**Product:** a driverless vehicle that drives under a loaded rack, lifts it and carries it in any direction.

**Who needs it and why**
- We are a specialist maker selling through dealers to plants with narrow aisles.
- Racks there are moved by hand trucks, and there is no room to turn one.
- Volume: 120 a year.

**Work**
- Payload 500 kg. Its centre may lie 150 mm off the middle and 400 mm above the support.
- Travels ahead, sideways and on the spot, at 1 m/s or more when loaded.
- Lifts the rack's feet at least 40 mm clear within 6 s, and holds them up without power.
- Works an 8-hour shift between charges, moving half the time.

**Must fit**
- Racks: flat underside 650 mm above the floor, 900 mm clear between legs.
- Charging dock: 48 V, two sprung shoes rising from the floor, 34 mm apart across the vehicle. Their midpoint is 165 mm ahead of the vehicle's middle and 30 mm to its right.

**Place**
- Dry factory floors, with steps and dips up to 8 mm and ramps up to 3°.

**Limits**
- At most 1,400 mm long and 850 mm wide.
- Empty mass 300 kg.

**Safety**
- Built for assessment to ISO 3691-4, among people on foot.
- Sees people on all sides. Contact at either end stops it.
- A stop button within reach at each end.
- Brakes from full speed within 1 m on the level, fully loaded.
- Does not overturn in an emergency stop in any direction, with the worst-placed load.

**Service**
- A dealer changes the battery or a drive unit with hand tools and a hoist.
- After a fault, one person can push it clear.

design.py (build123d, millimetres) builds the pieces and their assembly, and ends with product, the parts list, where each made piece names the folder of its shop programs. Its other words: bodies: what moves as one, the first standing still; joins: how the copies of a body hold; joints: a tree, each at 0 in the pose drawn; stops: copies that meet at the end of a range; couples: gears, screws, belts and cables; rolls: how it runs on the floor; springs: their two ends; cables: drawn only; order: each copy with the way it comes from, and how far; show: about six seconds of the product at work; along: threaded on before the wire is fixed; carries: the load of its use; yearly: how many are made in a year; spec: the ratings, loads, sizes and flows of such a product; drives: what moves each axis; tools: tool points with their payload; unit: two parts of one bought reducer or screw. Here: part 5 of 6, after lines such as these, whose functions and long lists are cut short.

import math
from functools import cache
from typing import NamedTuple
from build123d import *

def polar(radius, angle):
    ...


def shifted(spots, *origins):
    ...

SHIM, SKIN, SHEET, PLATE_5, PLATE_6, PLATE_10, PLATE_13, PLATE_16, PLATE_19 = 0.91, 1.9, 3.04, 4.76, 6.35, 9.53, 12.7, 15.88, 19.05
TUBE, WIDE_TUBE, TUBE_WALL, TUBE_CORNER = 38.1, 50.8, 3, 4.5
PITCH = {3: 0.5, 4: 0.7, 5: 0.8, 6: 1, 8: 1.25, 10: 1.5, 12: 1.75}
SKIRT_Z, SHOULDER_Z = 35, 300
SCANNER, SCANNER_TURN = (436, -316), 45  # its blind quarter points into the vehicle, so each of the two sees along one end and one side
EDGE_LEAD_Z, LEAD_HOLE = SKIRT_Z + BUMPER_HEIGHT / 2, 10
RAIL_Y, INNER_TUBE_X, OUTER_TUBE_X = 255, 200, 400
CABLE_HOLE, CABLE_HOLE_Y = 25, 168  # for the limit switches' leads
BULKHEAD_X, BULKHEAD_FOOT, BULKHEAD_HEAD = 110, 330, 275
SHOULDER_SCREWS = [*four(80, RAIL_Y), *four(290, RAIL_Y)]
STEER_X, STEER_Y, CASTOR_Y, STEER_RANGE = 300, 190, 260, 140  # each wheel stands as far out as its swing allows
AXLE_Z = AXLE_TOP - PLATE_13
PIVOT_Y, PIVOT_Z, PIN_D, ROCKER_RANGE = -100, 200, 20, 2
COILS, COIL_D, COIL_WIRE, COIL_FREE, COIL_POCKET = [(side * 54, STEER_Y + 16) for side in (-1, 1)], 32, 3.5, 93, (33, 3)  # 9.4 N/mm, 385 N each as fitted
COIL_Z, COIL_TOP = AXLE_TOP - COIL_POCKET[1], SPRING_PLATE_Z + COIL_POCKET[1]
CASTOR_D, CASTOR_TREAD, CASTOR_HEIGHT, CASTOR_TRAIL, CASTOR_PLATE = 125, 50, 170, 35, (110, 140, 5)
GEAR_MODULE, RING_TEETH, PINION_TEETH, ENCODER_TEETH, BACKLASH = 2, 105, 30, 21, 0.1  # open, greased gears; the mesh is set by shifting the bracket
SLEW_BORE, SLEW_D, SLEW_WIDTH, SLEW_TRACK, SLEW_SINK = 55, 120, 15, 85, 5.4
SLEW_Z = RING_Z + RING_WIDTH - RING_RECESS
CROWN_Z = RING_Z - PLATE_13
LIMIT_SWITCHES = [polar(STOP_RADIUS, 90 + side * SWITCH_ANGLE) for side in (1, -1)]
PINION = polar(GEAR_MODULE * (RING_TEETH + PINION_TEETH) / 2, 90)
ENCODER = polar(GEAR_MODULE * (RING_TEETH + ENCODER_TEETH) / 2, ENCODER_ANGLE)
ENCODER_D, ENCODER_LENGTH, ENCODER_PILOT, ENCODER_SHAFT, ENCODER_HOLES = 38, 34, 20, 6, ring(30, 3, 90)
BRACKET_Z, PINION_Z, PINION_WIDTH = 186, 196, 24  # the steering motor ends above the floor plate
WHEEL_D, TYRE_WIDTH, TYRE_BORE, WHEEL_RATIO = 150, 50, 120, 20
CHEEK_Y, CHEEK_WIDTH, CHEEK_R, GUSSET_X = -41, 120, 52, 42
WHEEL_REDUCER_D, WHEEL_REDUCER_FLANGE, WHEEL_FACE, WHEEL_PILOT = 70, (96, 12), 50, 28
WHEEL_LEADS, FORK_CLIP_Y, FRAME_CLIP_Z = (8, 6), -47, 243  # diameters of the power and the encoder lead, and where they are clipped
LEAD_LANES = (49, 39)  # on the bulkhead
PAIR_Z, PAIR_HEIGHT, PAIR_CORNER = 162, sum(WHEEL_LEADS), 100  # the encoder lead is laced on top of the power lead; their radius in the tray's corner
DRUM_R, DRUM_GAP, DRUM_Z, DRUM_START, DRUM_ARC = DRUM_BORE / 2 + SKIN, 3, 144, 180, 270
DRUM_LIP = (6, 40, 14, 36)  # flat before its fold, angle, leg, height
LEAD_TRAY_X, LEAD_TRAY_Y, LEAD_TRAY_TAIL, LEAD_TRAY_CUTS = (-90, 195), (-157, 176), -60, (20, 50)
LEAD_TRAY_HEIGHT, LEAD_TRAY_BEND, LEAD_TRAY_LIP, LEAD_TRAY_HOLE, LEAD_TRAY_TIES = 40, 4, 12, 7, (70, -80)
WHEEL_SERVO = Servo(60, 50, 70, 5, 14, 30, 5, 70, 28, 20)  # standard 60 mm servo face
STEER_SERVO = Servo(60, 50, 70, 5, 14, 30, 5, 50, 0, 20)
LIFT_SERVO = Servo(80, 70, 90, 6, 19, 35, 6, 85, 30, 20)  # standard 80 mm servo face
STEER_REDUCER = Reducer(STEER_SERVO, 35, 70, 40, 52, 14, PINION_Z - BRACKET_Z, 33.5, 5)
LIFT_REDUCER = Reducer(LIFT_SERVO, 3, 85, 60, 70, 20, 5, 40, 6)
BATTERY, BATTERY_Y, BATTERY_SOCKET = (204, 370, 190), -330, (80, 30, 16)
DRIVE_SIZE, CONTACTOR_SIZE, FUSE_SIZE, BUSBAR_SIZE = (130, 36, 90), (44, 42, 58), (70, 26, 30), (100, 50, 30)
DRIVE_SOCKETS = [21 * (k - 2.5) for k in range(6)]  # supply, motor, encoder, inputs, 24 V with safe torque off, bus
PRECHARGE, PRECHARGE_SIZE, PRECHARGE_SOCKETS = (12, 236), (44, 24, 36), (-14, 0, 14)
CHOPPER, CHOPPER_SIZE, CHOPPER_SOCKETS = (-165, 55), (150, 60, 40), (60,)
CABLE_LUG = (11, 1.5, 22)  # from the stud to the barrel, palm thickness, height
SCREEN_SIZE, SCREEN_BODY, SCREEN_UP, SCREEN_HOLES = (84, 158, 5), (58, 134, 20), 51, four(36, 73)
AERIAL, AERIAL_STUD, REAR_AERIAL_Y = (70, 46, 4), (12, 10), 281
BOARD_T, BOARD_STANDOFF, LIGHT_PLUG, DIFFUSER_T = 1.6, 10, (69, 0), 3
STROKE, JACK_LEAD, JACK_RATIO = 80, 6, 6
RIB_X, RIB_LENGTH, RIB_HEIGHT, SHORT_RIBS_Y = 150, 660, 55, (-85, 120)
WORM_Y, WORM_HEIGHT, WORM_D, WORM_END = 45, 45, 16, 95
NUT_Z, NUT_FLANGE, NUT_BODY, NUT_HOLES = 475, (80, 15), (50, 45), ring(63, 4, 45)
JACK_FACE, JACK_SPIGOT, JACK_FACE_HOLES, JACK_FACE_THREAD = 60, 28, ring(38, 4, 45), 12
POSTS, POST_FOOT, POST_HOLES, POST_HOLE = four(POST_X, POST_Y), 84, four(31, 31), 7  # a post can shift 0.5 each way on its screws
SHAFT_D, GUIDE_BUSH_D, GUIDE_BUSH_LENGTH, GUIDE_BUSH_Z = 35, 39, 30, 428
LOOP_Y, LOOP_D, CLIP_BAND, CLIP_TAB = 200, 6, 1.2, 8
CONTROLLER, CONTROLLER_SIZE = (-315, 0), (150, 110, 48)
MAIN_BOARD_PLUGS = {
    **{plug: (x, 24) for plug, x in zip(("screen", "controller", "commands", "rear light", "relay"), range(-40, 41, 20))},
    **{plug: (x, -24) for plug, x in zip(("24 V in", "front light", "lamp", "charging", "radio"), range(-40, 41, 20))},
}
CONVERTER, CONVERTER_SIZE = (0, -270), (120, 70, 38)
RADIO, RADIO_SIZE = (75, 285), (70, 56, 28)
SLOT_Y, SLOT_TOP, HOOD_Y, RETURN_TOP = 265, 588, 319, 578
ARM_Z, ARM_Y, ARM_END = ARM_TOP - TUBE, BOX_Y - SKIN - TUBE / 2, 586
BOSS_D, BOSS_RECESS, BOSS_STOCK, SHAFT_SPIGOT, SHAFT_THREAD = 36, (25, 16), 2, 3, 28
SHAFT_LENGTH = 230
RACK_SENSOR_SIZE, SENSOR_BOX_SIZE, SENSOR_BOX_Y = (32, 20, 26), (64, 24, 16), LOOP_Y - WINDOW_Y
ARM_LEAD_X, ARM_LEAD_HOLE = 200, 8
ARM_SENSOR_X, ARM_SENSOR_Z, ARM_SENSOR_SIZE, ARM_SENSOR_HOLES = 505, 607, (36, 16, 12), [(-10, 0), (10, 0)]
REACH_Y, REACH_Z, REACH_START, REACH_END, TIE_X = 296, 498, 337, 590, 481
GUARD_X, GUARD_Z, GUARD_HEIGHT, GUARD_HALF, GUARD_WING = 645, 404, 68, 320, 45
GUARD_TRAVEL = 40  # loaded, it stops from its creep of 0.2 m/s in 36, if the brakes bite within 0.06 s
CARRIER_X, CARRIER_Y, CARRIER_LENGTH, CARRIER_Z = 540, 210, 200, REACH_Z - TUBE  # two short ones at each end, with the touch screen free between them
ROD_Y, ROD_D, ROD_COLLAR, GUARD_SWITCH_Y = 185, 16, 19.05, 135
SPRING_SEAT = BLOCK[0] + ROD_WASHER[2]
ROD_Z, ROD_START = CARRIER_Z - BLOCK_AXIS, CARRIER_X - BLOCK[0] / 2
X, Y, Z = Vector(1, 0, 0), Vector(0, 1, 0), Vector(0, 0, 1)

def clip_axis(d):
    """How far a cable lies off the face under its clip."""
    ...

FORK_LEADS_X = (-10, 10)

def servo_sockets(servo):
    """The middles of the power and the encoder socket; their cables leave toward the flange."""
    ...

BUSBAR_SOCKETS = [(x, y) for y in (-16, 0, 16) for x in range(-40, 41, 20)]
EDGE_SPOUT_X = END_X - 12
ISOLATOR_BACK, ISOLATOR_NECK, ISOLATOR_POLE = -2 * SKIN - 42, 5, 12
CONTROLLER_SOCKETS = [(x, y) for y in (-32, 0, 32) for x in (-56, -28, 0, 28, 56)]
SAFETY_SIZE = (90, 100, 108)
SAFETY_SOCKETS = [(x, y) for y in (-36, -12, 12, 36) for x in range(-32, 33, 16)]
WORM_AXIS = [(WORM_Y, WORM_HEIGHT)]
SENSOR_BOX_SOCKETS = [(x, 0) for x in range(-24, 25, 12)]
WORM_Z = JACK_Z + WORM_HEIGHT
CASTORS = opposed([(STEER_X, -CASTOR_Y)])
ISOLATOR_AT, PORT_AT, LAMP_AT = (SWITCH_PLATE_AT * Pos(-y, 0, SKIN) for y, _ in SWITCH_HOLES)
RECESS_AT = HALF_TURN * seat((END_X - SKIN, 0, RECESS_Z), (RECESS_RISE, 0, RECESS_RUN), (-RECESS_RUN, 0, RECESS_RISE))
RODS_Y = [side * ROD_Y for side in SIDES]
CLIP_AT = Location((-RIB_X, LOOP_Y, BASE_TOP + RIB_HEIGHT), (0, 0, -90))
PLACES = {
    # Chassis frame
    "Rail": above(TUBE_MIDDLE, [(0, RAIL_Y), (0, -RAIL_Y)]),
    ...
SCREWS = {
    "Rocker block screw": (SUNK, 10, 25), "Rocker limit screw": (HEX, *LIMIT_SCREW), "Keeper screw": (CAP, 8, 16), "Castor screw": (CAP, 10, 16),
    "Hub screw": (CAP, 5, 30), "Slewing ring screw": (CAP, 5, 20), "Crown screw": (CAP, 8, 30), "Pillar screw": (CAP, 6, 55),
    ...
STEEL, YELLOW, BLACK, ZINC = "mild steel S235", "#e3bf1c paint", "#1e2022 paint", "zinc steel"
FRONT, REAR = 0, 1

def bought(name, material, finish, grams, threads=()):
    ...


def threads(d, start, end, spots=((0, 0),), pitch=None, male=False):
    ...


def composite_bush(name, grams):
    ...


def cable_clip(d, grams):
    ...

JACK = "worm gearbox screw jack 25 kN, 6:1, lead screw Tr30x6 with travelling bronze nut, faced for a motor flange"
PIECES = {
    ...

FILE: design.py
    "DIN rail": bought("DIN rail 35 x 7.5, 110 long", "steel", ZINC, 38),
    "Safety controller": bought("modular safety controller PL e, 32 inputs, 2 edge evaluators, 8 safe and 8 plain outputs, CANopen Safety, 24 V 5 W, with rail clip", "pa6", "yellow plastic", 660),

    "Jack case": bought(JACK, "cast iron", "#3f6d5a paint", 4700, [{"male": False, "d": 5, "pitch": PITCH[5], "from": [JACK_FACE, y, z], "to": [JACK_FACE - JACK_FACE_THREAD, y, z]} for y, z in shifted(JACK_FACE_HOLES, *WORM_AXIS)]),
    "Jack spindle": bought(JACK, "steel", "ground steel", 1900),
    "Jack worm": bought(JACK, "steel", "ground steel", 290),
    "Jack nut": bought(JACK, "bronze", "bronze, brass-coloured", 880, threads(6, NUT_FLANGE[1], 0, NUT_HOLES)),
    "Coupling": bought("jaw coupling 40 x 66, 17 N m, 34 peak, keyed bores 16 and 20 with set screws", "aluminium", "aluminium", 160),
    "Guide bush": composite_bush(f"wrapped composite bush {SHAFT_D} x {GUIDE_BUSH_D} x {GUIDE_BUSH_LENGTH}", 52.31),
    "Guide shaft": bought(f"ground and hard-chromed shaft {SHAFT_D} f7 x {SHAFT_LENGTH}, one end tapped M12", "steel C45", "chrome", 1705, threads(12, 0, -SHAFT_THREAD)),
    "Rack sensor": bought("diffuse light sensor 24 V 1 W", "abs", "black plastic", 25),
    "Sensor box": bought("sensor junction box, four M8 sockets, 24 V 2 A", "pa6", "black plastic", 60),
    "Arm sensor": bought("flat light sensor 24 V 1 W, with a bare lead and an M8 plug for field wiring", "abs", "#1f4a2c plastic", 12),
    "Arm plug": bought("ribbed tube plug 38 x 38", "ldpe", "black plastic", 9),
    "Roller arm plug": bought("ribbed tube plug 38 x 38", "ldpe", "black plastic", 9),
    "Carrier plug": bought("ribbed tube plug 51 x 38", "ldpe", "black plastic", 12),
    "Bush block": bought("linear ball bush block SC16UU, 774 N", "aluminium", "aluminium", 200),
    "Guard switch": bought("inductive safety sensor, two channels, 24 V 1 W", "zinc", "#33363a paint", 60),
    "Cable lug": bought("angled tubular cable lug 10 mm2, M5", "copper", "tinned copper", 6),
    "Cable clip": cable_clip(LOOP_D, 0.65),
    "Power lead clip": cable_clip(WHEEL_LEADS[0], 0.75),
    "Encoder lead clip": cable_clip(WHEEL_LEADS[1], 0.65),
    **{name: bought("cable tie 4.8 x 200, nylon, 220 N", "pa66", "black plastic", 1.45) | {"flexible": True} for name in ("Drum tie", "Tray tie")},
    "Conduit bush": bought("ribbed end bush for a conduit 63.5 x 3", "ldpe", "black plastic", 3) | {"flexible": True},
    "Frame grommet": bought("slit cable grommet, hole 25, bore 19, wall 3", "rubber", "black rubber", 1.5),
    "Arm grommet": bought("cable grommet, hole 8, bore 5, wall 3", "rubber", "black rubber", 0.3),
}


# ======== Bodies and joints


def each(*names):
    return [f"{name}-{k + 1}" for name in names for k in range(len(PLACES[name]))]


def half(end, *names):
    """The copies of the first or the second half."""
    return [copy for name in names for copy in each(name)[end * len(PLACES[name]) // 2:(end + 1) * len(PLACES[name]) // 2]]


def at_end(end, x, y, z):
    return [x, y, z] if end == FRONT else [-x, -y, z]


def fork_clips(end):
    return [f"{name}-{end + 1}" for name in ("Power lead clip", "Encoder lead clip")]


ENDS = {FRONT: "A", REAR: "B"}
ON_ROCKER = ("Axle plate", "Rocker block", "Rocker block screw", "Pivot bush", "Buffer shim", "Rocker stop", "Rocker limit screw", "Rocker limit nut", "Steering hub", "Hub screw", "Slewing inner ring", "Hard stop", "Steering limit switch", "Limit switch nut", "Steering bracket", "Pillar", "Pillar screw", "Steering reducer case", "Steering reducer screw", "Steering motor stator", "Steering motor encoder", "Steering motor screw", "Angle encoder", "Angle encoder screw", "Lead tray", "Lead tray standoff", "Lead tray screw", "Tray tie")
MODULE_BODIES = {
    "rocker": ON_ROCKER,
    "fork": ("Ring gear", "Slewing outer ring", "Slewing ring screw", "Stop pin", "Fork crown", "Crown dowel", "Crown screw", "Fork cheek", "Fork gusset", "Wheel reducer case", "Wheel reducer screw", "Wheel motor stator", "Wheel motor brake", "Wheel motor encoder", "Wheel motor screw", "Fork clip screw", "Lead drum", "Lead drum screw", "Drum tie"),
    "wheel": ("Wheel hub", "Tyre", "Wheel screw", "Wheel reducer output"),
    "wheel rotor": ("Wheel motor rotor", "Wheel reducer input"),
    "pinion": ("Pinion", "Pinion washer", "Pinion screw", "Steering reducer output"),
    "steering rotor": ("Steering motor rotor", "Steering reducer input"),
    "encoder gear": ("Encoder gear", "Encoder set screw", "Angle encoder shaft"),
    "castor": ("Castor fork",),
    "castor wheel": ("Castor wheel",),
}
BODIES = {
    "chassis": each("Rail"),
    **{f"{body} {letter}": [*half(end, *names), *(fork_clips(end) if body == "fork" else ())] for end, letter in ENDS.items() for body, names in MODULE_BODIES.items()},
    "top": each("Jack nut", "Nut sleeve", "Nut cushion", "Cushion spacer", "Sleeve washer", "Sleeve screw", "Guide shaft", "Shaft washer", "Shaft screw", "Arm", "Arm rivet nut", "Bridge tube", "Guide bar", "Shaft boss", "Head plate", "Sensor shelf", "Rack sensor", "Rack sensor screw", "Sensor box", "Sensor box screw", "Switch flag", "Flag screw", "Arm sensor", "Arm sensor screw", "Arm grommet", "Hood rivet nut", "Hood", "Hood screw", "Box side", "Packer", "Strip", "Strip screw", "Load pad", "Rubber button", "Arm plug"),
    "jack spindle": each("Jack spindle"),
    "jack worm": each("Jack worm", "Coupling", "Lift reducer output"),
    "lift rotor": each("Lift motor rotor", "Lift reducer input"),
    **{f"guard {letter}": half(end, "Guard bar", "Tenon washer", "Guard screw", "Guard rod", "Stop plate", "Stop plate screw") for end, letter in ENDS.items()},
    "isolator knob": each("Isolator spindle", "Isolator knob"),
    **{f"roller {k}": [f"Roller-{k}", f"Roller bush-{2 * k - 1}", f"Roller bush-{2 * k}"] for k in range(1, 5)},
}


def hinge(name, on, moves, at, axis, **more):
    return {"name": name, "type": "hinge", "on": on, "moves": moves, "at": list(at), "axis": list(axis), **more}


def module_joints(end):
    letter, base, (castor_x, castor_y) = ENDS[end], f"rocker {ENDS[end]}", CASTORS[end]

    def spot(x, y, z):
        return at_end(end, STEER_X + x, STEER_Y + y, z)

    return [
        hinge(base, "chassis", base, at_end(end, STEER_X, PIVOT_Y, PIVOT_Z), at_end(end, *X), range=[-ROCKER_RANGE, 0], holds_by="load"),
        hinge(f"steering {letter}", base, f"fork {letter}", spot(0, 0, SLEW_Z + SLEW_WIDTH / 2), Z, range=[-STEER_RANGE, STEER_RANGE]),
        hinge(f"wheel {letter}", f"fork {letter}", f"wheel {letter}", spot(0, 0, WHEEL_D / 2), Y),
        hinge(f"wheel rotor {letter}", f"fork {letter}", f"wheel rotor {letter}", spot(0, -85, WHEEL_D / 2), Y),
        hinge(f"pinion {letter}", base, f"pinion {letter}", spot(*PINION, BRACKET_Z), Z),
        hinge(f"steering rotor {letter}", base, f"steering rotor {letter}", spot(*PINION, 80), Z),
        hinge(f"encoder gear {letter}", base, f"encoder gear {letter}", spot(*ENCODER, BRACKET_Z), Z),
        hinge(f"castor swivel {letter}", "chassis", f"castor {letter}", (castor_x, castor_y, CASTOR_HEIGHT - 20), Z),
        hinge(f"castor wheel {letter}", f"castor {letter}", f"castor wheel {letter}", (castor_x - CASTOR_TRAIL, castor_y, CASTOR_D / 2), Y),
    ]


def module_couples(end):
    letter, k = ENDS[end], end + 1
    return [
        {"follows": f"wheel rotor {letter}", "drive": f"wheel {letter}", "ratio": WHEEL_RATIO, "between": [f"Wheel reducer input-{k}", f"Wheel reducer output-{k}"], "unit": True},
        {"follows": f"pinion {letter}", "drive": f"steering {letter}", "ratio": -RING_TEETH / PINION_TEETH, "between": [f"Pinion-{k}", f"Ring gear-{k}"]},
        {"follows": f"steering rotor {letter}", "drive": f"pinion {letter}", "ratio": STEER_REDUCER.ratio, "between": [f"Steering reducer input-{k}", f"Steering reducer output-{k}"], "unit": True},
        {"follows": f"encoder gear {letter}", "drive": f"steering {letter}", "ratio": -RING_TEETH / ENCODER_TEETH, "between": [f"Encoder gear-{k}", f"Ring gear-{k}"]},
    ]


JOINTS = [
    # The body stands on four corners: two castors on the frame, and two drive wheels whose rockers bear on their buffers.
    # Where the floor falls away, or the load leans off it, a drive wheel follows it down by up to 10, and its springs keep 830 N or more on it.
    *module_joints(FRONT),
    *module_joints(REAR),
    {"name": "lift", "type": "slide", "on": "chassis", "moves": "top", "at": [0, 0, NUT_Z], "axis": [0, 0, 1], "range": [0, STROKE]},
    hinge("jack spindle", "chassis", "jack spindle", (0, 0, WORM_Z), Z),
    hinge("jack worm", "chassis", "jack worm", (0, WORM_Y, WORM_Z), X),
    hinge("lift rotor", "chassis", "lift rotor", (280, WORM_Y, WORM_Z), X),
    # Pushed at one end, the bar rocks by up to 6.5 degrees and takes only that rod in; the straight push alone is given
    *({"name": f"guard {letter}", "type": "slide", "on": "chassis", "moves": f"guard {letter}", "at": at_end(end, CARRIER_X, 0, ROD_Z), "axis": at_end(end, -1, 0, 0), "range": [0, GUARD_TRAVEL]} for end, letter in ENDS.items()),
    hinge("isolator", "chassis", "isolator knob", ISOLATOR_AT.position, X, range=[0, 90], holds_by=["Isolator spindle-1", "Isolator body-1"]),
    *(hinge(f"roller {k}", "chassis", f"roller {k}", place.position, X) for k, place in enumerate(PLACES["Roller"], 1)),
]


def join(kind, first, second):
    """Each copy of the first with its own of the second; a shorter list shares its copies out evenly."""
    first, second = (each(names) if isinstance(names, str) else names for names in (first, second))
    count = max(len(first), len(second))
    return [[first[k * len(first) // count], second[k * len(second) // count], kind] for k in range(count)]


JOINS = [
    # MIG fillet welds of the chassis frame
    *([rail, copy, "weld"] for rail in each("Rail") for copy in each("Inner cross tube", "Outer cross tube", "Bulkhead")),
    *(pair for name in ("Hoist lug", "Axle pad", "Spring plate", "Riser") for pair in join("weld", name, "Rail")),
    *join("weld", "Hanger", "Outer cross tube"),
    *(pair for name in ("Saddle", "Spring plate") for cross in ("Inner cross tube", "Outer cross tube") for pair in join("weld", name, cross)),
    *join("weld", "Clevis lug", "Saddle"), *join("weld", "Castor post", ["Rail-2", "Rail-1"]), *join("weld", "Castor seat", "Castor post"),
    *join("weld", each("Hanger", "Bulkhead", "Bumper beam", "Corner sill"), "Floor plate"), *join("weld", "Corner sill", "Bumper beam"),
    # MIG fillet welds of the forks, the deck, the posts, the platform and the roller frames
    *join("weld", "Fork cheek", "Fork crown"), *join("weld", "Fork gusset", "Fork crown"), *join("weld", "Fork gusset", "Fork cheek"),
    *join("weld", each("Cross rib", "Motor rib", "Switch rib", "Short rib", "Jack pad", "Post pad", "Cross bearer", "Long bearer", "Conduit"), "Deck plate"),
    *([bar, cross, "weld"] for bar in each("Long bearer") for cross in each("Cross bearer")),
    *([rib, cross, "weld"] for rib in each("Switch rib", "Short rib") for cross in each("Cross rib", "Motor rib")),
    *join("weld", "Guide post", "Post foot"), *join("weld", "Shaft boss", [f"Guide bar-{1 if x > 0 else 2}" for x, _ in POSTS]),
    *([arm, copy, "weld"] for arm in each("Arm") for copy in each("Bridge tube", "Guide bar")),
    *([bridge, copy, "weld"] for bridge in each("Bridge tube") for copy in each("Head plate", "Sensor shelf")), *join("weld", "Sensor shelf", ["Arm-2", "Arm-1"]),
    *join("weld", "Upright", "Frame foot"), *join("weld", "Upright", "Roller arm"), *join("weld", "Roller arm", "Tie bar"),
    *join("weld", "Corner gusset", "Tie bar"), *join("weld", "Corner gusset", "Roller arm"), *join("weld", "Roller arm", "Guard carrier"),
    # TIG seams of the covers: stitched from the middle outwards, filled and dressed flush
    *join("weld", "Grip plate", "Side panel"), *join("weld", "Cover top", each("Front cover", "Rear cover")),
    *join("weld", "Front cap top", "Front cap"), *join("weld", each("Rear cap top", "Screen recess"), "Rear cap"), *join("weld", "Screen recess", "Rear cap top"),
    *join("press", "Pivot bush", "Rocker block"), *join("press", "Guide bush", 2 * each("Guide post")), *join("press", "Roller bush", "Roller"), *join("press", "Tyre", "Wheel hub"),
    # The pins go in with retaining compound
    *join("press", "Stop pin", "Ring gear"), *join("press", "Crown dowel", "Ring gear"), *join("press", "Hard stop", "Axle plate"),
    *join("press", "Arm plug", "Arm"), *join("press", "Roller arm plug", "Roller arm"), *join("press", "Carrier plug", "Guard carrier"),
    *join("press", "Conduit bush", "Conduit"), *join("press", "Isolator knob", "Isolator spindle"), *join("clamp", "Safety controller", "DIN rail"),
    *join("tie", "Drum tie", "Lead drum"), *join("tie", "Tray tie", "Lead tray"),
    # Rivet nuts, set after the coating
    *join("crimp", "Frame rivet nut", [f"Rail-{1 if y > 0 else 2}" for _, y in SHOULDER_SCREWS]), *join("crimp", "Hood rivet nut", "Guide bar"),
    *join("crimp", "Arm rivet nut", "Arm"), *join("crimp", "Bracket rivet nut", "Roller arm"), *join("crimp", "Carrier rivet nut", "Guard carrier"),
    *join("glue", "Grip pocket", "Grip plate"), *join("glue", "Safety edge", "Bumper carrier"), *join("glue", "Diffuser", "Deck plate"),
    *join("glue", "Load pad", "Strip"), *join("glue", "Rubber button", ["Strip-2", "Strip-1"]),
]


# ======== Order of assembly


def put(copies, way=Z, travel=300, end=FRONT):
    return {"put": [copies] if isinstance(copies, str) else copies, "from": at_end(end, *way), "travel": travel}


def fit(end, way, *names, travel=300):
    """One end's copies of these pieces, in one step."""
    return put(half(end, *names), way, travel, end)


def along_axis(name, end=None, travel=None):
    """Screws, nuts and plugs go in along their own axes."""
    ways = {}
    for copy, place in zip(each(name), PLACES[name]):
        if end is None or copy in half(end, name):
            ways.setdefault(tuple(round(v, 4) + 0 for v in place.z_axis.direction), []).append(copy)
    return [put(copies, way, travel or SCREWS[name][2] + 5) for way, copies in ways.items()]


def aside(name, steps, way=Z, travel=300, end=FRONT):
    return [{"group": name, "steps": steps}, put(f"@{name}", way, travel, end)]


def tied(end, name):
    return {"put": half(end, name), "in_place": "tied"}


def rocker_steps(end):
    letter = ENDS[end]
    fork = [fit(end, -Z, "Fork crown"), fit(end, -Z, "Fork cheek"), fit(end, -Z, "Fork gusset"), fit(end, -Z, "Lead drum"), *along_axis("Lead drum screw", end)]
    wheel = [fit(end, Y, "Wheel hub"), fit(end, -Y, "Tyre")]
    traction = [
        fit(end, Z, "Ring gear"), fit(end, Z, "Stop pin"), fit(end, -Z, "Crown dowel"),
        *aside(f"fork {letter}", fork, -Z), *along_axis("Crown screw", end), put(fork_clips(end), -Z), *along_axis("Fork clip screw", end),
        fit(end, Z, "Slewing outer ring", "Slewing inner ring"), *along_axis("Slewing ring screw", end),
        fit(end, -Y, "Wheel reducer case", "Wheel reducer output", "Wheel reducer input"), *along_axis("Wheel reducer screw", end),
        {"group": f"wheel {letter}", "steps": wheel}, {"put": [f"@wheel {letter}"], "path": [at_end(end, 0, 45, 0), [0, 0, -300]]}, *along_axis("Wheel screw", end),
        fit(end, -Y, "Wheel motor stator", "Wheel motor rotor", "Wheel motor brake", "Wheel motor encoder"), *along_axis("Wheel motor screw", end),
        tied(end, "Drum tie"), fit(end, Z, "Steering hub"),
    ]
    steering = [
        fit(end, Z, "Steering bracket"),
        fit(end, -Z, "Steering reducer case", "Steering reducer output", "Steering reducer input"), *along_axis("Steering reducer screw", end),
        fit(end, -Z, "Steering motor stator", "Steering motor rotor", "Steering motor encoder"), *along_axis("Steering motor screw", end),
        fit(end, Z, "Pinion"), fit(end, Z, "Pinion washer"), *along_axis("Pinion screw", end),
        fit(end, -Z, "Angle encoder", "Angle encoder shaft"), *along_axis("Angle encoder screw", end),
        fit(end, Z, "Encoder gear"), *along_axis("Encoder set screw", end),
    ]
    limit = [fit(end, -Z, "Rocker limit screw"), fit(end, Z, "Rocker limit nut")]
    return [
        fit(end, Z, "Axle plate"), fit(end, Z, "Hard stop"), fit(end, -Z, "Rocker block"), *along_axis("Rocker block screw", end), *along_axis("Pivot bush", end, 30),
        fit(end, Z, "Buffer shim"), *along_axis("Rocker stop", end, 20), *aside(f"limit screw {letter}", limit, -Z, 40),
        *aside(f"traction {letter}", traction, -Z), *along_axis("Hub screw", end),
        fit(end, -Z, "Pillar"), *aside(f"steering {letter}", steering, -Z), *along_axis("Pillar screw", end),
        fit(end, Z, "Steering limit switch"), fit(end, Z, "Limit switch nut"), *along_axis("Lead tray standoff", end, 15), fit(end, Z, "Rocker spring"),
    ]


def running_gear_steps(end):
    """A rocker is pinned while it hangs low on its free springs; its limit screw then winds it up.
    The lead tray slides in from the end, with the wheel motor and its leads steered out of the way."""
    return [
        *aside(f"rocker {ENDS[end]}", rocker_steps(end), -Z), fit(end, -Z, "Pivot shim", travel=60), fit(end, X, "Rocker pin"), fit(end, X, "Pin keeper"), *along_axis("Keeper screw", end),
        {"put": half(end, "Lead tray"), "path": [at_end(end, *move) for move in (-12 * Z, 150 * X, 10 * Y, 200 * X)]}, *along_axis("Lead tray screw", end), tied(end, "Tray tie"),
        fit(end, -Z, "Castor plate", "Castor fork", "Castor wheel"), *along_axis("Castor screw", end),
    ]


def stop_button_steps(end):
    return [fit(end, X, "Stop button body", "Stop button head"), fit(end, -X, "Stop button nut"), fit(end, -X, "Stop button contacts")]


def aerial_steps(end):
    return [put(("Front aerial-1", "Rear aerial-1")[end], X, 30, end), fit(end, -X, "Aerial nut", travel=30)]


def roller_frame_steps(end):
    steps = [fit(end, Z, "Tie bar"), fit(end, Z, "Roller arm"), fit(end, Z, "Corner gusset"), fit(end, -Z, "Upright"), fit(end, -Z, "Frame foot")]
    steps += [fit(end, -Z, "Guard carrier"), *along_axis("Carrier plug", end, 20), *along_axis("Carrier rivet nut", end, 20)]
    steps += [*along_axis("Roller arm plug", end, 20), *along_axis("Bracket rivet nut", end, 20), fit(end, Z, "Roller bracket"), *along_axis("Roller bracket screw", end)]
    for k in (2 * end + 1, 2 * end + 2):
        roller = [put(f"Roller-{k}"), put(f"Roller bush-{2 * k - 1}", -X, 30, end), put(f"Roller axle-{k}", X, 200, end), put(f"Roller bush-{2 * k}", X, 30, end)]
        steps += aside(f"roller {k}", roller)
    steps += along_axis("Roller bolt", end)
    guard = [fit(end, Z, "Guard bar"), fit(end, -X, "Guard rod"), fit(end, X, "Tenon washer"), *along_axis("Guard screw", end), fit(end, -X, "Guard spring"), fit(end, -X, "Guard washer")]
    steps += [fit(end, -Z, "Bush block", "Guard switch"), *along_axis("Bush block screw", end), *along_axis("Guard switch screw", end), *aside(f"guard {ENDS[end]}", guard, X, end=end), fit(end, -X, "Stop plate", travel=30), *along_axis("Stop plate screw", end)]
    return steps


FRAME_STEPS = [
    put("Rail-1"), put(each("Inner cross tube", "Outer cross tube")), put("Rail-2", -Y), put(each("Hoist lug", "Spring plate", "Riser")),
    put(each("Axle pad", "Saddle", "Castor post", "Hanger", "Bulkhead"), -Z), put(each("Clevis lug", "Castor seat"), -Z), put("Floor plate-1", -Z), put(each("Bumper beam")), put(each("Corner sill")),
    *along_axis("Frame rivet nut", travel=20), *along_axis("Frame grommet", travel=10), *along_axis("Cover screw", travel=15),
    *(put(fork_clips(2 + end), X, 30, end) for end in ENDS), *along_axis("Frame clip screw"),
]
POWER_STEPS = [
    *aside("charging contacts", [
        put("Charging block-1"), put(each("Charging contact"), -Z), *along_axis("Contact screw"), put(each("Contact washer")), put(each("Contact nut")),
        *along_axis("Contact stud"), put(each("Contact sleeve")), put(each("Cable lug")), put(each("Stud washer")), put(each("Stud nut")),
    ], -Z), *along_axis("Charging block screw"),
    put("Brake chopper-1", Y, 450), put("Wake-up fuse-1", Y), *along_axis("Floor unit screw"),
    put("Battery tray-1", -Y, 450), *along_axis("Tray screw"),
    *aside("power electrics", [put("Electrical plate-1"), put(each("Servo drive", "Contactor", "Charging contactor", "Precharge unit", "Main fuse", "Distribution block")), *along_axis("Power unit screw")], Y, 350), *along_axis("Electrical plate screw"),
    put("Battery-1", -Y, 450), put("Battery retainer-1", -Y), *along_axis("Retainer screw"), *along_axis("Battery screw"),
]
COVER_STEPS = [
    *aside("front cover", [put("Front cover-1"), put("Cover top-1")], X),
    *aside("rear cover", [
        put("Rear cover-1"), put("Cover top-2"), put("Switch plate-1", -X), put(each("Isolator body", "Isolator spindle"), X), put("Isolator nut-1", -X), put("Isolator knob-1", -X),
        put("Service port-1", -X), put("Service port nut-1", X), put(each("Lamp bezel", "Lamp lens"), -X), put("Lamp nut-1", X),
    ], -X),
    put("Shoulder sheet-1"), *along_axis("Shoulder screw"),
    *(step for end in ENDS for step in (fit(end, X, "Bumper carrier"), *along_axis("Bumper screw", end), fit(end, X, "Safety edge"))),
    *(step for end in ENDS for step in aside(f"side panel {ENDS[end]}", [fit(end, Y, "Side panel"), fit(end, -Y, "Grip plate"), fit(end, -Y, "Grip pocket")], Y, end=end)), *along_axis("Side panel screw"), *along_axis("Panel top screw"),
]
DECK_FRAME_STEPS = [
    put("Deck plate-1"), put(each("Jack pad", "Post pad", "Conduit")), put(each("Cross rib", "Motor rib")), put(each("Switch rib", "Short rib")), put(each("Cross bearer"), -Z), put(each("Long bearer"), -Z),
    *along_axis("Conduit bush", travel=15), put("Cable clip-1"), *along_axis("Cable clip screw"),
]
DECK_STEPS = [
    put("DIN rail-1"), *along_axis("DIN rail screw"), put("Safety controller-1", X, 100),
    put(each("Scanner", "Vehicle controller", "Lift servo drive", "Converter", "Wireless unit", "Speaker", "Board standoff")), *along_axis("Deck unit screw"),
    put(each("Light board", "Main board")), *along_axis("Board screw"), put(each("Diffuser"), -Z),
    *aside("front cap", [put("Front cap-1"), put("Front cap top-1"), *stop_button_steps(FRONT), *aerial_steps(FRONT)], X),
    *aside("rear cap", [put("Rear cap-1"), put("Rear cap top-1"), put("Screen recess-1", X), put(each("Touch screen", "Screen glass"), RECESS_AT.z_axis.direction), *along_axis("Screen screw"), *stop_button_steps(REAR), *aerial_steps(REAR)], -X),
    *(fit(end, Y, "Deck side") for end in ENDS), *along_axis("Deck skin screw"),
]
LIFT_STEPS = [
    {"group": "jack", "steps": [put(each("Jack case", "Jack spindle", "Jack worm", "Jack nut")), put("Bell housing-1", X), *along_axis("Bell housing screw"), put("Coupling-1", X)]},
    {"put": ["@jack"], "path": [[-20, 0, 0], [0, 0, 300]]}, put(each("Jack washer")), *along_axis("Jack foot screw"),
    {"put": each("Lift reducer case", "Lift reducer output", "Lift reducer input"), "path": [[55, 0, 0], [0, 0, 300]]},
    *({"put": [copy], "path": [[-25, 0, 0], [0, math.copysign(20, place.position.Y - WORM_Y), 0], [0, 0, 300]]} for copy, place in zip(each("Lift reducer screw"), PLACES["Lift reducer screw"])),
    put(each("Lift motor stator", "Lift motor rotor", "Lift motor brake", "Lift motor encoder"), X), *along_axis("Lift motor screw"),
    put(each("Lift limit switch"), -Y, 60), put(each("Lift switch nut"), -Y, 60),
]
POST_STEPS = [step for k in range(1, 5) for step in aside(f"post {k}", [
    put(f"Post foot-{k}"), put(f"Guide post-{k}"), put(f"Guide bush-{k}", -Z, 130), put(f"Guide bush-{k + 4}", Z, 40),
])]
PLATFORM_STEPS = [
    put("Arm-1"), put(each("Bridge tube", "Guide bar")), put("Arm-2", Y), put(each("Head plate", "Sensor shelf", "Shaft boss"), -Z), *along_axis("Arm rivet nut", travel=20), *along_axis("Hood rivet nut", travel=20),
    put(each("Switch flag", "Sensor box"), -Z), *along_axis("Flag screw"), *along_axis("Sensor box screw"), put(each("Rack sensor")), *along_axis("Rack sensor screw"),
    *along_axis("Arm sensor", travel=30), *along_axis("Arm sensor screw"), *along_axis("Arm grommet", travel=10), *along_axis("Arm plug", travel=20),
    put(each("Guide shaft"), -Z), put(each("Shaft washer")), *along_axis("Shaft screw"),
]
ORDER = [
    *FRAME_STEPS,
    *running_gear_steps(REAR), *running_gear_steps(FRONT),
    *POWER_STEPS, *COVER_STEPS,
    {"group": "deck", "steps": [*DECK_FRAME_STEPS, *LIFT_STEPS, *DECK_STEPS]}, put("@deck"), *along_axis("Deck screw"),
    *(step for end in ENDS for step in ({"group": f"roller frame {ENDS[end]}", "steps": roller_frame_steps(end)}, {"put": [f"@roller frame {ENDS[end]}"], "path": [at_end(end, -8, 0, 0), [0, 0, 300]]})),
    *along_axis("Frame foot screw"), *POST_STEPS, put("Nut sleeve-1"), put("Nut cushion-1"), put(each("Cushion spacer")),
    # Shafts and pads are machined to the same centres within 0.1; the posts stand loose until the shafts have found their places for them
    *aside("platform", PLATFORM_STEPS), *along_axis("Post screw"), put(each("Sleeve washer")), *along_axis("Sleeve screw"),
    put("Hood-1"), *along_axis("Hood screw"), *(fit(end, -Y, "Box side") for end in ENDS), put(each("Packer")), put(each("Strip")), *along_axis("Strip screw"), put(each("Load pad", "Rubber button")),
]


# ======== Cables

BEND, FLEXING_BEND = 3.3, 6  # bend radii, in diameters
RED, BLUE, ORANGE, GREEN, GREY, VIOLET, DARK = (f"{colour} rubber" for colour in ("red", "blue", "orange", "green", "grey", "purple", "black"))


def on(body, *points):
    return [(body, Vector(point)) for point in points]


def socket(name, x, y, z, way=Z, copy=0, body="chassis"):
    """The end of a cable, at a point of a piece, and the way that it leaves."""
    place = PLACES[name][copy]
    return on(body, *((place * Pos(Vector(x, y, z) + way * reach)).position for reach in (0, 1)))


def rounded(marks):
    return [[body, [round(v, 2) for v in point], [round(v, 3) for v in way]] for body, point, way in marks]


def cable(d, finish, start, moves="", end=(), bend=BEND):
    """Each move runs along one axis to the value given; a bare letter runs to where the far end lies, and a + joins two into a slant. Corners are rounded."""
    path = list(start)
    for move in moves.split():
        body, there = path[-1][0], list(path[-1][1])
        for leg in move.split("+"):
            axis = "xyz".index(leg[0])
            there[axis] = float(leg[1:] or tuple(end[-1][1])[axis])
        path += on(body, there)
    path += reversed(end[:-1])
    ways = [(b - a).normalized() for (_, a), (_, b) in zip(path, path[1:])]
    marks = [(*path[0], ways[0])]
    for (body, corner), before, after in zip(path[1:], ways, ways[1:]):
        reach = bend * d * math.tan(math.radians(before.get_angle(after)) / 2)
        if reach > 0.01:
            marks += [(body, corner - before * reach, before), (body, corner + after * reach, after)]
    marks.append((*path[-1], ways[-1]))
    return {"d": d, "finish": finish, "through": rounded(marks)}


def module_lead(end, fork=(), axle=(), frame=()):
    """A cable's way out of a drive module, measured from the steering axis. It flexes between one body and the next."""
    bodies = (f"fork {ENDS[end]}", f"rocker {ENDS[end]}", "chassis")
    return [mark for body, points in zip(bodies, (fork, axle, frame)) for mark in on(body, *(at_end(end, STEER_X + x, STEER_Y + y, z) for x, y, z in points))]


NEAR_HOLE = CABLE_HOLE_Y - STEER_Y
PAST_TUBE = INNER_TUBE_X - STEER_X - 30


def lead_arc(end, body, centre, z, radius, start, sweep):
    """A level arc of a cable in a drive module."""
    steps = abs(sweep) // 30
    angles = [start + sweep * k / steps for k in range(steps + 1)]
    spots = shifted([polar(radius, angle) for angle in angles], centre)
    return rounded((f"{body} {ENDS[end]}", at_end(end, STEER_X + x, STEER_Y + y, z), at_end(end, *polar(1, angle + math.copysign(90, sweep)), 0)) for (x, y), angle in zip(spots, angles))


def wheel_cable(end, finish, moves, plug, encoder=False):
    """From its clip under the crown, through the cheek and out to its ties on the drum. It winds on the drum, turns back in a level loop,
    and unrolls along the tray's wall to its ties there, so steering bends it and never twists it. A bow up to its clip on the bulkhead lets the rocker drop."""
    d, (_, up, back) = WHEEL_LEADS[encoder], servo_sockets(WHEEL_SERVO)[encoder]
    x, y, z = FORK_LEADS_X[encoder], CHEEK_Y - WHEEL_REDUCER_FLANGE[1] + back + 7, WHEEL_D / 2 + up
    rise, clip, level = FORK_CLIP_Y - 30, CROWN_Z - clip_axis(d), PAIR_Z + sum(WHEEL_LEADS[:encoder]) + d / 2
    drum, wall, tail = DRUM_R + d / 2, LEAD_TRAY_X[1] - SHEET - d / 2, LEAD_TRAY_Y[0] + SHEET + d / 2
    bulkhead, lane = BULKHEAD_X + PLATE_5 + clip_axis(d) - STEER_X, LEAD_LANES[encoder] - STEER_Y
    fork = module_lead(end, [(x, y, z), (x, rise, z), (x, rise, clip), (x, FORK_CLIP_Y + 5, clip)])
    loop = [
        *lead_arc(end, "fork", ((x - drum) / 2, DRUM_LIP[0]), level, (x + drum) / 2, 0, 180)[1:],
        *lead_arc(end, "fork", (0, 0), level, drum, DRUM_START, 180),
        *lead_arc(end, "rocker", ((wall + drum) / 2, 0), level, (wall - drum) / 2, 180, -180)[1:],
        *lead_arc(end, "rocker", (wall - PAIR_CORNER, tail + PAIR_CORNER), level, PAIR_CORNER, 0, -90),
    ]
    bow = module_lead(end, axle=[(LEAD_TRAY_TIES[1], tail, level), (LEAD_TRAY_X[0], tail, level)], frame=[(bulkhead, lane, level), (bulkhead, lane, FRAME_CLIP_Z - 5)])
    frame = module_lead(end, frame=[(bulkhead, lane, FRAME_CLIP_Z), (bulkhead, lane, FRAME_CLIP_Z + 5)])
    first, second, last = (run["through"] for run in (cable(d, finish, fork), cable(d, finish, bow, bend=FLEXING_BEND), cable(d, finish, frame, moves, plug)))
    return {"d": d, "finish": finish, "through": [*first, *loop, *second, *last]}


def steering_lead(end, encoder=False):
    across, out, down = servo_sockets(STEER_SERVO)[encoder]
    y = PINION[1] + across
    return module_lead(end, axle=[(-out, y, BRACKET_Z - STEER_REDUCER.length + down + 7), (-out, y, 140), (-80, y, 140)], frame=[(-125, y, 165), (-140, y, 165)])


def angle_lead(end):
    x, y, z = ENCODER[0] - ENCODER_D / 2 - 6, ENCODER[1], BRACKET_Z - 24
    return module_lead(end, axle=[(x, y, z), (x - 25, y, z)], frame=[(x - 25, y - 70, z)])


def limit_lead(end, k):
    (x, y), z = LIMIT_SWITCHES[k], (271, 284)[k]
    return module_lead(end, axle=[(x, y, AXLE_Z + 29), (x, y, z)], frame=[(x, NEAR_HOLE, (274, z)[k]), (PAST_TUBE, NEAR_HOLE, (274, z)[k])])


def guard_lead(side):
    """Under the tie bar and beside the roller arm into the hood."""
    low, high, inner, outer = CARRIER_Z - 13, REACH_Z - 4, side * (GUARD_SWITCH_Y - 30), side * (SLOT_Y + 6)
    return on("chassis", (CARRIER_X, side * (GUARD_SWITCH_Y - 10), low), (CARRIER_X, inner, low), (TIE_X, inner, low), (TIE_X, inner, high), (TIE_X, outer, high), (REACH_START - 5, outer, high))


def rear_guard_lead(side):
    """Both enter the hood on the left; the right one (-1) crosses over along the tie bar's inner face."""
    low, inner, outer = CARRIER_Z - 13, side * (GUARD_SWITCH_Y - 30), SLOT_Y + 6
    tie, high = (TIE_X, REACH_Z - 4) if side > 0 else (TIE_X - TUBE / 2 - 4, REACH_Z + 12)
    return on("chassis", (-CARRIER_X, side * (GUARD_SWITCH_Y - 10), low), (-CARRIER_X, inner, low), (-tie, inner, low), (-tie, inner, high), (-tie, outer, high), (5 - REACH_START, outer, high))


def arm_lead(end):
    """Inside the arm, and under its rivet nuts."""
    start, stop, level, low = ARM_SENSOR_X, ARM_LEAD_X, ARM_SENSOR_Z, ARM_Z + 10
    inside = [(x, -ARM_Y, z) for x, z in ((start, level), (start - 20, level), (start - 70, low), (stop + 70, low), (stop + 20, level), (stop, level))]
    return on("top", *(at_end(end, *point) for point in ((start, 4 - ARM_Y - TUBE / 2, level), *inside, (stop, 25 - ARM_Y, level))))


def sensor_box(k):
    return socket("Sensor box", *SENSOR_BOX_SOCKETS[k], SENSOR_BOX_SIZE[2] + 6, body="top")


def top_loop():
    """A loop between the sensor box's plug and the clip on the cross rib takes up the lift's stroke."""
    start = sensor_box(0)
    (x, y, _), clip = start[0][1], CLIP_AT.position.Z + clip_axis(LOOP_D)
    return [*start, *on("top", (x, y, 530)), *on("chassis", (-230, y, 530), (-230, y, clip), (10 - RIB_X, y, clip))]


def drive(k, port, aside=0):
    """The drives of wheel B, steering B, steering A and wheel A, and of the lift."""
    name, copy = ("Lift servo drive", 0) if k == 4 else ("Servo drive", k)
    return socket(name, DRIVE_SOCKETS[port], aside - 3, DRIVE_SIZE[2] + 10, copy=copy)


def busbar(k):
    return socket("Distribution block", *BUSBAR_SOCKETS[k], BUSBAR_SIZE[2] + 8)


def battery(x):
    return socket("Battery", x, BATTERY_SOCKET[1], BATTERY[2] + BATTERY_SOCKET[2] / 2, Y)


def charging_lug(k):
    return socket("Cable lug", CABLE_LUG[0], 0, CABLE_LUG[2], copy=k)


def fuse(side, name="Main fuse", aside=0):
    return socket(name, 25 * side, aside, FUSE_SIZE[2] + 8)


BATTERY_POLE, DOCK_POLE = -1, 1


def isolator(pole, side):
    return socket("Isolator body", ISOLATOR_POLE * pole, ISOLATOR_POLE * side, ISOLATOR_BACK - 12, -Z)


def service_port(side):
    """Its Ethernet pairs (1) or its signal pins (-1)."""
    return socket("Service port", 3 * side, 0, -18, -Z)


def contactor(k, side, tab=False):
    """Of the two for the drives, or of the third for charging: a main terminal or its tab, or with side 0 the coil and the mirror contact."""
    name, copy = ("Charging contactor", 0) if k == 2 else ("Contactor", k)
    return socket(name, 12 * side, (-12 if tab else 0) if side else 15, CONTACTOR_SIZE[2] + (12 if side else 8), copy=copy)


def precharge(k):
    return socket("Precharge unit", PRECHARGE_SOCKETS[k], 0, PRECHARGE_SIZE[2] + 8)


def controller(k):
    return socket("Vehicle controller", *CONTROLLER_SOCKETS[k], CONTROLLER_SIZE[2] + 8)


def safety(k, aside=0):
    x, y = SAFETY_SOCKETS[k]
    return socket("Safety controller", x, y + aside, SAFETY_SIZE[2] + 8)


def board(plug):
    return socket("Main board", *MAIN_BOARD_PLUGS[plug], BOARD_T)


def converter(side, k):
    """One of its two inputs (side 1) or outputs (side -1)."""
    return socket("Converter", 50 * side, (-8, 8)[k], CONVERTER_SIZE[2] + 8)


def radio(side):
    return socket("Wireless unit", -20, 4 * side, RADIO_SIZE[2] + 8)

def aerial(end):
    return socket(("Front aerial", "Rear aerial")[end], 0, 0, -AERIAL_STUD[1], -Z)


def aerial_socket(end):
    return socket("Wireless unit", 24, (-16, 16)[end], RADIO_SIZE[2] + 8)


def screen(side):
    return socket("Touch screen", 0, side * SCREEN_BODY[1] / 2, -10, Y * side)


def scanner(end, side):
    """Its two leads leave the plug aslant, and turn to run along the deck's end."""
    plug, corner = Vector(3.5 * side, 52, 28), Vector(3.5 * side, 60 - side, 28)
    return on("chassis", *((PLACES["Scanner"][end] * Pos(point)).position for point in (plug, corner, corner + Vector(*polar(8, SCANNER_TURN)))))


def lift_motor(encoder=False):
    x, y, z = servo_sockets(LIFT_SERVO)[encoder]
    return socket("Lift motor stator", x, y, z + 7)


SUPPLY, MOTOR, FEEDBACK, INPUTS, LOGIC, BUS = range(6)

# 48 V rail: the battery, 51.2 V 100 A, through the 100 A fuse and the isolator's first pole to the block's permanent bar, on 16 mm2 (red, blue).
# 48 V drive rail: from that bar through contactors 1 and 2 in series to the switched bar; 60 A rated, 100 A for a moment.
#   Contactor 1 closes first, the precharge unit bridges contactor 2 for a second (2.6 A at most), then that closes. The chopper takes what the motors feed back.
# 48 V charging: the floor contacts through the isolator's second pole and the charging contactor, which the main board switches, to the permanent bar; 40 A on 10 mm2.
#   Behind that pole a 7.5 A fuse and 1.5 mm2 feed the converter's second input, to wake the controls on the dock when the battery is flat; its diode keeps the contacts dead.
#   With the isolator off, neither the battery nor the dock reaches anything.
# 24 V rail: the converter, 6 A, fed from the permanent bar. The main board fuses one output out to both controllers, scanners, radio, screen and lamps, 2.5 A.
#   The other, 2 A, goes through the safety controller to the contactors' coils and to each drive's logic, encoders and limit switches, which so stay alive in a stop.
# Motors: each has a servo drive, an orange cable with its phases and, but for the steering, its 48 V brake, and a green one with its encoder.
#   Wheels 12 A, 36 A peak, on 2.5 mm2; steering 6 A, 18 A peak, on 1.5 mm2; lift 20 A, 55 A peak, on 4 mm2.
# The steering's angle encoders and limit switches go to the inputs of their axis's drive (grey).
# CANopen runs from the safety controller through the vehicle controller and all drives to the battery (violet), and brings the safe speeds and steering angles.
# Stop buttons, safety edges, guard switches, scanners, both lift sensors and the service port go to the safety controller, each on two channels (black): 26 inputs, and 2 for the mirror contacts.
#   By speed, angle and lift sensors it picks the scanners' fields, through the same leads: 3.5 m ahead at full speed, and a narrow one at 0.2 m/s between a rack's legs.
#   Only while the lower lift sensor sees the flag on both channels does the vehicle count as empty; any other state, or a fault, gives the loaded vehicle's field.
#   The lift sensors also end the lift's travel. The box closes on the deck, so the lift moves only while a field all round the vehicle, 0.5 m wide, is clear but for the rack's legs.
#   A scanner's field stops the drives on a ramp, with the power left on, and the vehicle goes on by itself 2 s after it is clear.
#   A button, an edge, a guard bar or a missed ramp opens both contactors and both torque-off channels of all five drives, whose safe brake outputs then drop.
#   That stays so until it is reset on the touch screen, and while a mirror contact tells of a welded contactor.
# Brake release: only while the two-channel enabling switch of a pendant on the service port is held does the safety controller let the drives lift the wheel brakes,
#   by their own safe brake outputs and without torque. The vehicle can then be pushed; the stop buttons stay live, and over 0.3 m/s the brakes fall in.
# Rack and arm sensors go through the sensor box and the loop to the controller, which feeds them and the speaker, 1 A in all; scanners, screen, radio and service port are on its Ethernet (green).
# The wheel motors' leads are high-flex chain cable with a polyurethane jacket, for a flexing radius of 35, laced into a pair between drum and tray.
# The arm sensors' plugs are wired on after threading.
# Fixed cables are tied into looms every 150; they are drawn one by one and without the ties
CABLES = [
    # Power
    cable(9, RED, battery(25), "y50 x-40 z155 y215 x y z", fuse(-1)),
    cable(9, RED, fuse(1), "z210 x-100 y105 x-165 z x-300 y x", isolator(BATTERY_POLE, 1)),
    cable(9, RED, isolator(BATTERY_POLE, -1), "x-300 y120 x-188 z220 x-100 y x z", busbar(10)),
    cable(9, BLUE, battery(-25), "y0 x-85 y60 x z155 y z", busbar(0)),
    cable(9, RED, busbar(14), "z170 y265 x y z", contactor(0, 1)),
    cable(9, RED, contactor(0, -1), "z150 x z", contactor(1, -1)),
    cable(9, RED, contactor(1, 1), "z160 y240 x-100 y x z", busbar(8)),
    cable(4, RED, contactor(1, -1, tab=True), "z135 x30 y x z", precharge(0)),
    cable(4, RED, contactor(1, 1, tab=True), "z145 y295 x-40 z115 x y z", precharge(1)),
    cable(7, DARK, busbar(4), "z135 x145 y215 x y z", socket("Brake chopper", CHOPPER_SOCKETS[0], 0, CHOPPER_SIZE[2] + 8)),
    cable(7, RED, charging_lug(0), "z200 y70 x-170 z x-260 y x", isolator(DOCK_POLE, 1)),
    cable(7, RED, isolator(DOCK_POLE, -1), "x y z", fuse(-1, "Wake-up fuse", 5)),
    cable(7, RED, fuse(-1, "Wake-up fuse", -5), "z130 y203 z190 x-25 y x z", contactor(2, -1)),
    cable(7, RED, contactor(2, 1), "z185 y315 x y z", busbar(11)),
    cable(7, BLUE, charging_lug(1), "z100 y95+z165 x y z", busbar(1)),
    cable(4, RED, fuse(1, "Wake-up fuse"), "z195 x-40 z240 x-5 y165 z445 y135 x85 y x z", converter(1, 1)),
    cable(7, DARK, busbar(7), "z145 x-5 y z205 x z", drive(0, SUPPLY)),
    cable(7, DARK, busbar(6), "z205 x y z", drive(1, SUPPLY)),
    cable(7, DARK, busbar(3), "z185 y x z", drive(2, SUPPLY)),
    cable(7, DARK, busbar(2), "z175 y215 x145 y x z", drive(3, SUPPLY)),
    cable(8, DARK, busbar(5), "z255 x15 y190 z355 y130 x z470 y z", drive(4, SUPPLY)),
    cable(6, DARK, busbar(12), "z110 x-10 z190 y155 z420 x95 z460 y x z", converter(1, 0)),
    cable(6, DARK, converter(-1, 0), "z410 x y z", board("24 V in")),
    cable(5, DARK, converter(-1, 1), "z480 x-100 y235 x-135 y x z", safety(6)),
    # Motors, brakes and encoders
    wheel_cable(REAR, ORANGE, "z280 x-95+y55 z210 x+y z", drive(0, MOTOR)),
    wheel_cable(REAR, GREEN, "z275 x-125+y z180 x z", drive(0, FEEDBACK), encoder=True),
    cable(7, ORANGE, steering_lead(REAR), "x-130 y-220 z265 y x-75 z195 x z", drive(1, MOTOR)),
    cable(6, GREEN, steering_lead(REAR, encoder=True), "x-145 z240 x-105 y x-65 z190 x z", drive(1, FEEDBACK)),
    cable(7, ORANGE, steering_lead(FRONT), "x105 y230 z230 y x z", drive(2, MOTOR)),
    cable(6, GREEN, steering_lead(FRONT, encoder=True), "x120 y225 z220 y x z", drive(2, FEEDBACK)),
    wheel_cable(FRONT, ORANGE, "z280 x135+y z210 x z", drive(3, MOTOR)),
    wheel_cable(FRONT, GREEN, "z280 x65+y90 z190 x+y z", drive(3, FEEDBACK), encoder=True),
    cable(9, ORANGE, lift_motor(), "x200 y-110 x125 z535 x y z", drive(4, MOTOR)),
    cable(6, GREEN, lift_motor(encoder=True), "x180 z490 y-100 x y z", drive(4, FEEDBACK)),
    # Angle encoders and limit switches
    cable(4, GREY, angle_lead(REAR), "x-105 z190 y x z", drive(1, INPUTS)),
    cable(4, GREY, limit_lead(REAR, 0), "x-165 y z170 x z", drive(1, INPUTS, 7)),
    cable(4, GREY, limit_lead(REAR, 1), "x-95 z245 y45 z165 x y z", drive(1, INPUTS, -7)),
    cable(4, GREY, angle_lead(FRONT), "y195 z195 x y z", drive(2, INPUTS)),
    cable(4, GREY, limit_lead(FRONT, 0), "x165 y220 x y z", drive(2, INPUTS, 7)),
    cable(4, GREY, limit_lead(FRONT, 1), "x165 y220 x y z", drive(2, INPUTS, -7)),
    # CANopen
    cable(5, VIOLET, safety(11), "z480 x-245 y x z", controller(4)),
    cable(5, VIOLET, controller(0), "z490 x-45 y-215 x y z", drive(4, BUS, -5)),
    cable(5, VIOLET, drive(4, BUS, 5), "z460 y x5 z190 x z", drive(3, BUS, -5)),
    cable(5, VIOLET, drive(3, BUS, 5), "z170 x z", drive(2, BUS, -5)),
    cable(5, VIOLET, drive(2, BUS, 5), "z170 x z", drive(1, BUS, -5)),
    cable(5, VIOLET, drive(1, BUS, 5), "z170 x z", drive(0, BUS, -5)),
    cable(5, VIOLET, drive(0, BUS, 5), "z290 x y-225 z y", battery(0)),
    # Stop circuit: inputs
    cable(5, DARK, socket("Stop button contacts", 5, 0, -47, -Z, FRONT), "x385 y x335 z480 x z", safety(19)),
    cable(5, DARK, socket("Stop button contacts", 5, 0, -47, -Z, REAR), "x-380 y-210 x-160 y260 z485 x y z", safety(12)),
    cable(4, DARK, socket("Safety edge", EDGE_SPOUT_X, 0, EDGE_LEAD_Z - SKIRT_Z, -X, FRONT), "x440 z255 y50 x170 z290 x5 y190 z355 x y230 z485 y z", safety(9)),
    cable(4, DARK, socket("Safety edge", EDGE_SPOUT_X, 0, EDGE_LEAD_Z - SKIRT_Z, -X, REAR), "x-440 y110 z255 y215 x-120 z290 y185 x-15 z455 x z485 y z", safety(8)),
    cable(4, DARK, guard_lead(1), "z525 y z485 x z", safety(18)),
    cable(4, DARK, guard_lead(-1), "z x370 z490 y270 x320 y325 x y z", safety(13)),
    cable(4, DARK, rear_guard_lead(1), "x-315 y+z473 x z", safety(15, -3)),
    cable(4, DARK, rear_guard_lead(-1), "x-325 y+z473 x z", safety(15, 3)),
    cable(5, DARK, scanner(FRONT, 1), "y90 x160 y345 z480 x y z", safety(14)),
    cable(5, DARK, scanner(REAR, 1), "y205 x-305 z480 y x z", safety(16)),
    cable(4, DARK, socket("Lift limit switch", 0, 0, 50), "y-135 x z500 y z", safety(0)),
    cable(4, DARK, socket("Lift limit switch", 0, 0, 50, copy=1), "y-130 x-150 z475 y x z", safety(5)),
    cable(4, DARK, service_port(-1), "x-450 z250 y-40 x-150 z283 x22 y168 z515 y220 x-175 z473 y x z", safety(10)),
    # Stop circuit: both contactors with their mirror contacts, the precharge relay, and 24 V with two torque-off channels from drive to drive
    cable(4, DARK, safety(2), "z490 x-15 y180 z195 y x z", contactor(0, 0)),
    cable(4, DARK, safety(3), "z475 y185 x-10 z255 y285 x z170 y z", contactor(1, 0)),
    cable(4, DARK, safety(4), "z485 x-10 y180 z200 x55 z110 y x z", precharge(2)),
    cable(5, DARK, safety(1), "z480 y-215 x y z", drive(4, LOGIC, -5)),
    cable(5, DARK, drive(4, LOGIC, 5), "z460 y130 z425 x-15 y z200 x z", drive(3, LOGIC, -5)),
    cable(5, DARK, drive(3, LOGIC, 5), "z170 x z", drive(2, LOGIC, -5)),
    cable(5, DARK, drive(2, LOGIC, 5), "z170 x z", drive(1, LOGIC, -5)),
    cable(5, DARK, drive(1, LOGIC, 5), "z170 x z", drive(0, LOGIC)),
    # 24 V, lamps and signals
    cable(5, DARK, board("controller"), "z435 y15 x y z", controller(1)),
    cable(5, DARK, board("relay"), "z395 x-160 y230 x z500 y z", safety(17)),
    cable(4, DARK, board("radio"), "z385 y150 z415 x-30 y x z", radio(1)),
    cable(4, DARK, board("screen"), "z405 x-415 y85 z x y", screen(1)),
    cable(4, GREY, board("commands"), "z415 x z", controller(2)),
    cable(4, DARK, board("front light"), "z405 x-140 y-75 x160 y0 x y z", socket("Light board", *LIGHT_PLUG, 0, -Z, FRONT)),
    cable(4, DARK, board("rear light"), "z400 x-265 y x z", socket("Light board", *LIGHT_PLUG, 0, -Z, REAR)),
    cable(4, DARK, board("charging"), "z405 x-140 y115 x0 y195 z175 x y230 z130 y z", contactor(2, 0)),
    cable(4, DARK, board("lamp"), "z410 x-150 y120 x-20 y175 z290 x-170 y z250 x-460 y-18 z y x", socket("Lamp bezel", 0, 0, -24, -Z)),
    cable(4, DARK, controller(5), "z440 y-100 x-175 z410 x y z", socket("Speaker", 0, 0, 38)),
    # Ethernet and aerials
    cable(5, GREEN, controller(10), "z420 y-20 x-255 z350 y-95 x-165 z405 x160 y-210 z x y", scanner(FRONT, -1)),
    cable(5, GREEN, controller(14), "z420 y215 z x y", scanner(REAR, -1)),
    cable(5, GREEN, controller(12), "z440 y-85 z x y", screen(-1)),
    cable(5, GREEN, controller(9), "z420 y150 x-30 y x z", radio(-1)),
    cable(5, GREEN, controller(8), "z455 x-155 z405 y120 x-20 y170 z290 y25 x-170 z250 x-465 y z x", service_port(1)),
    cable(4, DARK, aerial(FRONT), "x475 z405 y x z", aerial_socket(FRONT)),
    cable(4, DARK, aerial(REAR), "x-460 z405 y345 x y z", aerial_socket(REAR)),
    # Moving top
    cable(3, GREY, socket("Rack sensor", 0, -10, 20, -Y, FRONT, "top"), "y95 z540 y z", sensor_box(2)),
    cable(3, GREY, socket("Rack sensor", 0, -10, 20, -Y, REAR, "top"), "y-145 x52 y95 z540 x y z", sensor_box(3)),
    cable(3, GREY, arm_lead(FRONT), "y-300 x120 y z540 x z", sensor_box(4)),
    cable(3, GREY, arm_lead(REAR), "y225 z540 x y z", sensor_box(1)),
    cable(LOOP_D, GREY, top_loop(), "x-125 y160 x-165 y z445 x z", controller(3)),
]
product = {
    "name": "Omnidirectional rack-lifting AGV",
    "yearly": 120,
    "pieces": PIECES,
    "bodies": BODIES,
    "joins": JOINS,
    "joints": JOINTS,
    "stops": [
        *({"joint": f"rocker {letter}", "at": 0, "between": half(end, "Rocker stop", "Axle pad")} for end, letter in ENDS.items()),
        *({"joint": f"rocker {letter}", "at": -ROCKER_RANGE, "between": half(end, "Rocker limit screw", "Saddle")} for end, letter in ENDS.items()),
        {"joint": "lift", "at": 0, "between": ["Shaft boss-1", "Guide post-1"]},
        {"joint": "lift", "at": STROKE, "between": ["Jack nut-1", "Jack spindle-1"]},
        *({"joint": f"guard {letter}", "at": 0, "between": [f"Stop plate-{2 * end + 1}", f"Bush block-{2 * end + 1}"]} for end, letter in ENDS.items()),
        *({"joint": f"guard {letter}", "at": GUARD_TRAVEL, "between": [f"Guard rod-{2 * end + 1}", f"Guard washer-{2 * end + 1}"]} for end, letter in ENDS.items()),
    ],
    "couples": [
        *module_couples(FRONT),
        *module_couples(REAR),
        {"follows": "jack spindle", "drive": "lift", "ratio": -360 / JACK_LEAD, "between": ["Jack spindle-1", "Jack nut-1"], "unit": True},
        {"follows": "jack worm", "drive": "jack spindle", "ratio": JACK_RATIO, "between": ["Jack worm-1", "Jack spindle-1"], "unit": True},
        {"follows": "lift rotor", "drive": "jack worm", "ratio": LIFT_REDUCER.ratio, "between": ["Lift reducer input-1", "Lift reducer output-1"], "unit": True},
    ],
    "springs": [
        *({"copy": copy, "from": [f"rocker {letter}", at_end(end, STEER_X + x, y, COIL_Z)], "to": ["chassis", at_end(end, STEER_X + x, y, COIL_TOP)]} for end, letter in ENDS.items() for copy, (x, y) in zip(half(end, "Rocker spring"), COILS)),
        *({"copy": copy, "from": ["chassis", at_end(end, ROD_START + SPRING_SEAT, y, ROD_Z)], "to": [f"guard {letter}", at_end(end, GUARD_X - PLATE_6, y, ROD_Z)]} for end, letter in ENDS.items() for copy, y in zip(half(end, "Guard spring"), RODS_Y)),
    ],
    "rolls": {"along": [1, 0, 0], "wheels": [[f"{joint} {letter}", f"{tyre}-{end + 1}"] for end, letter in ENDS.items() for joint, tyre in (("wheel", "Tyre"), ("castor wheel", "Castor wheel"))]},
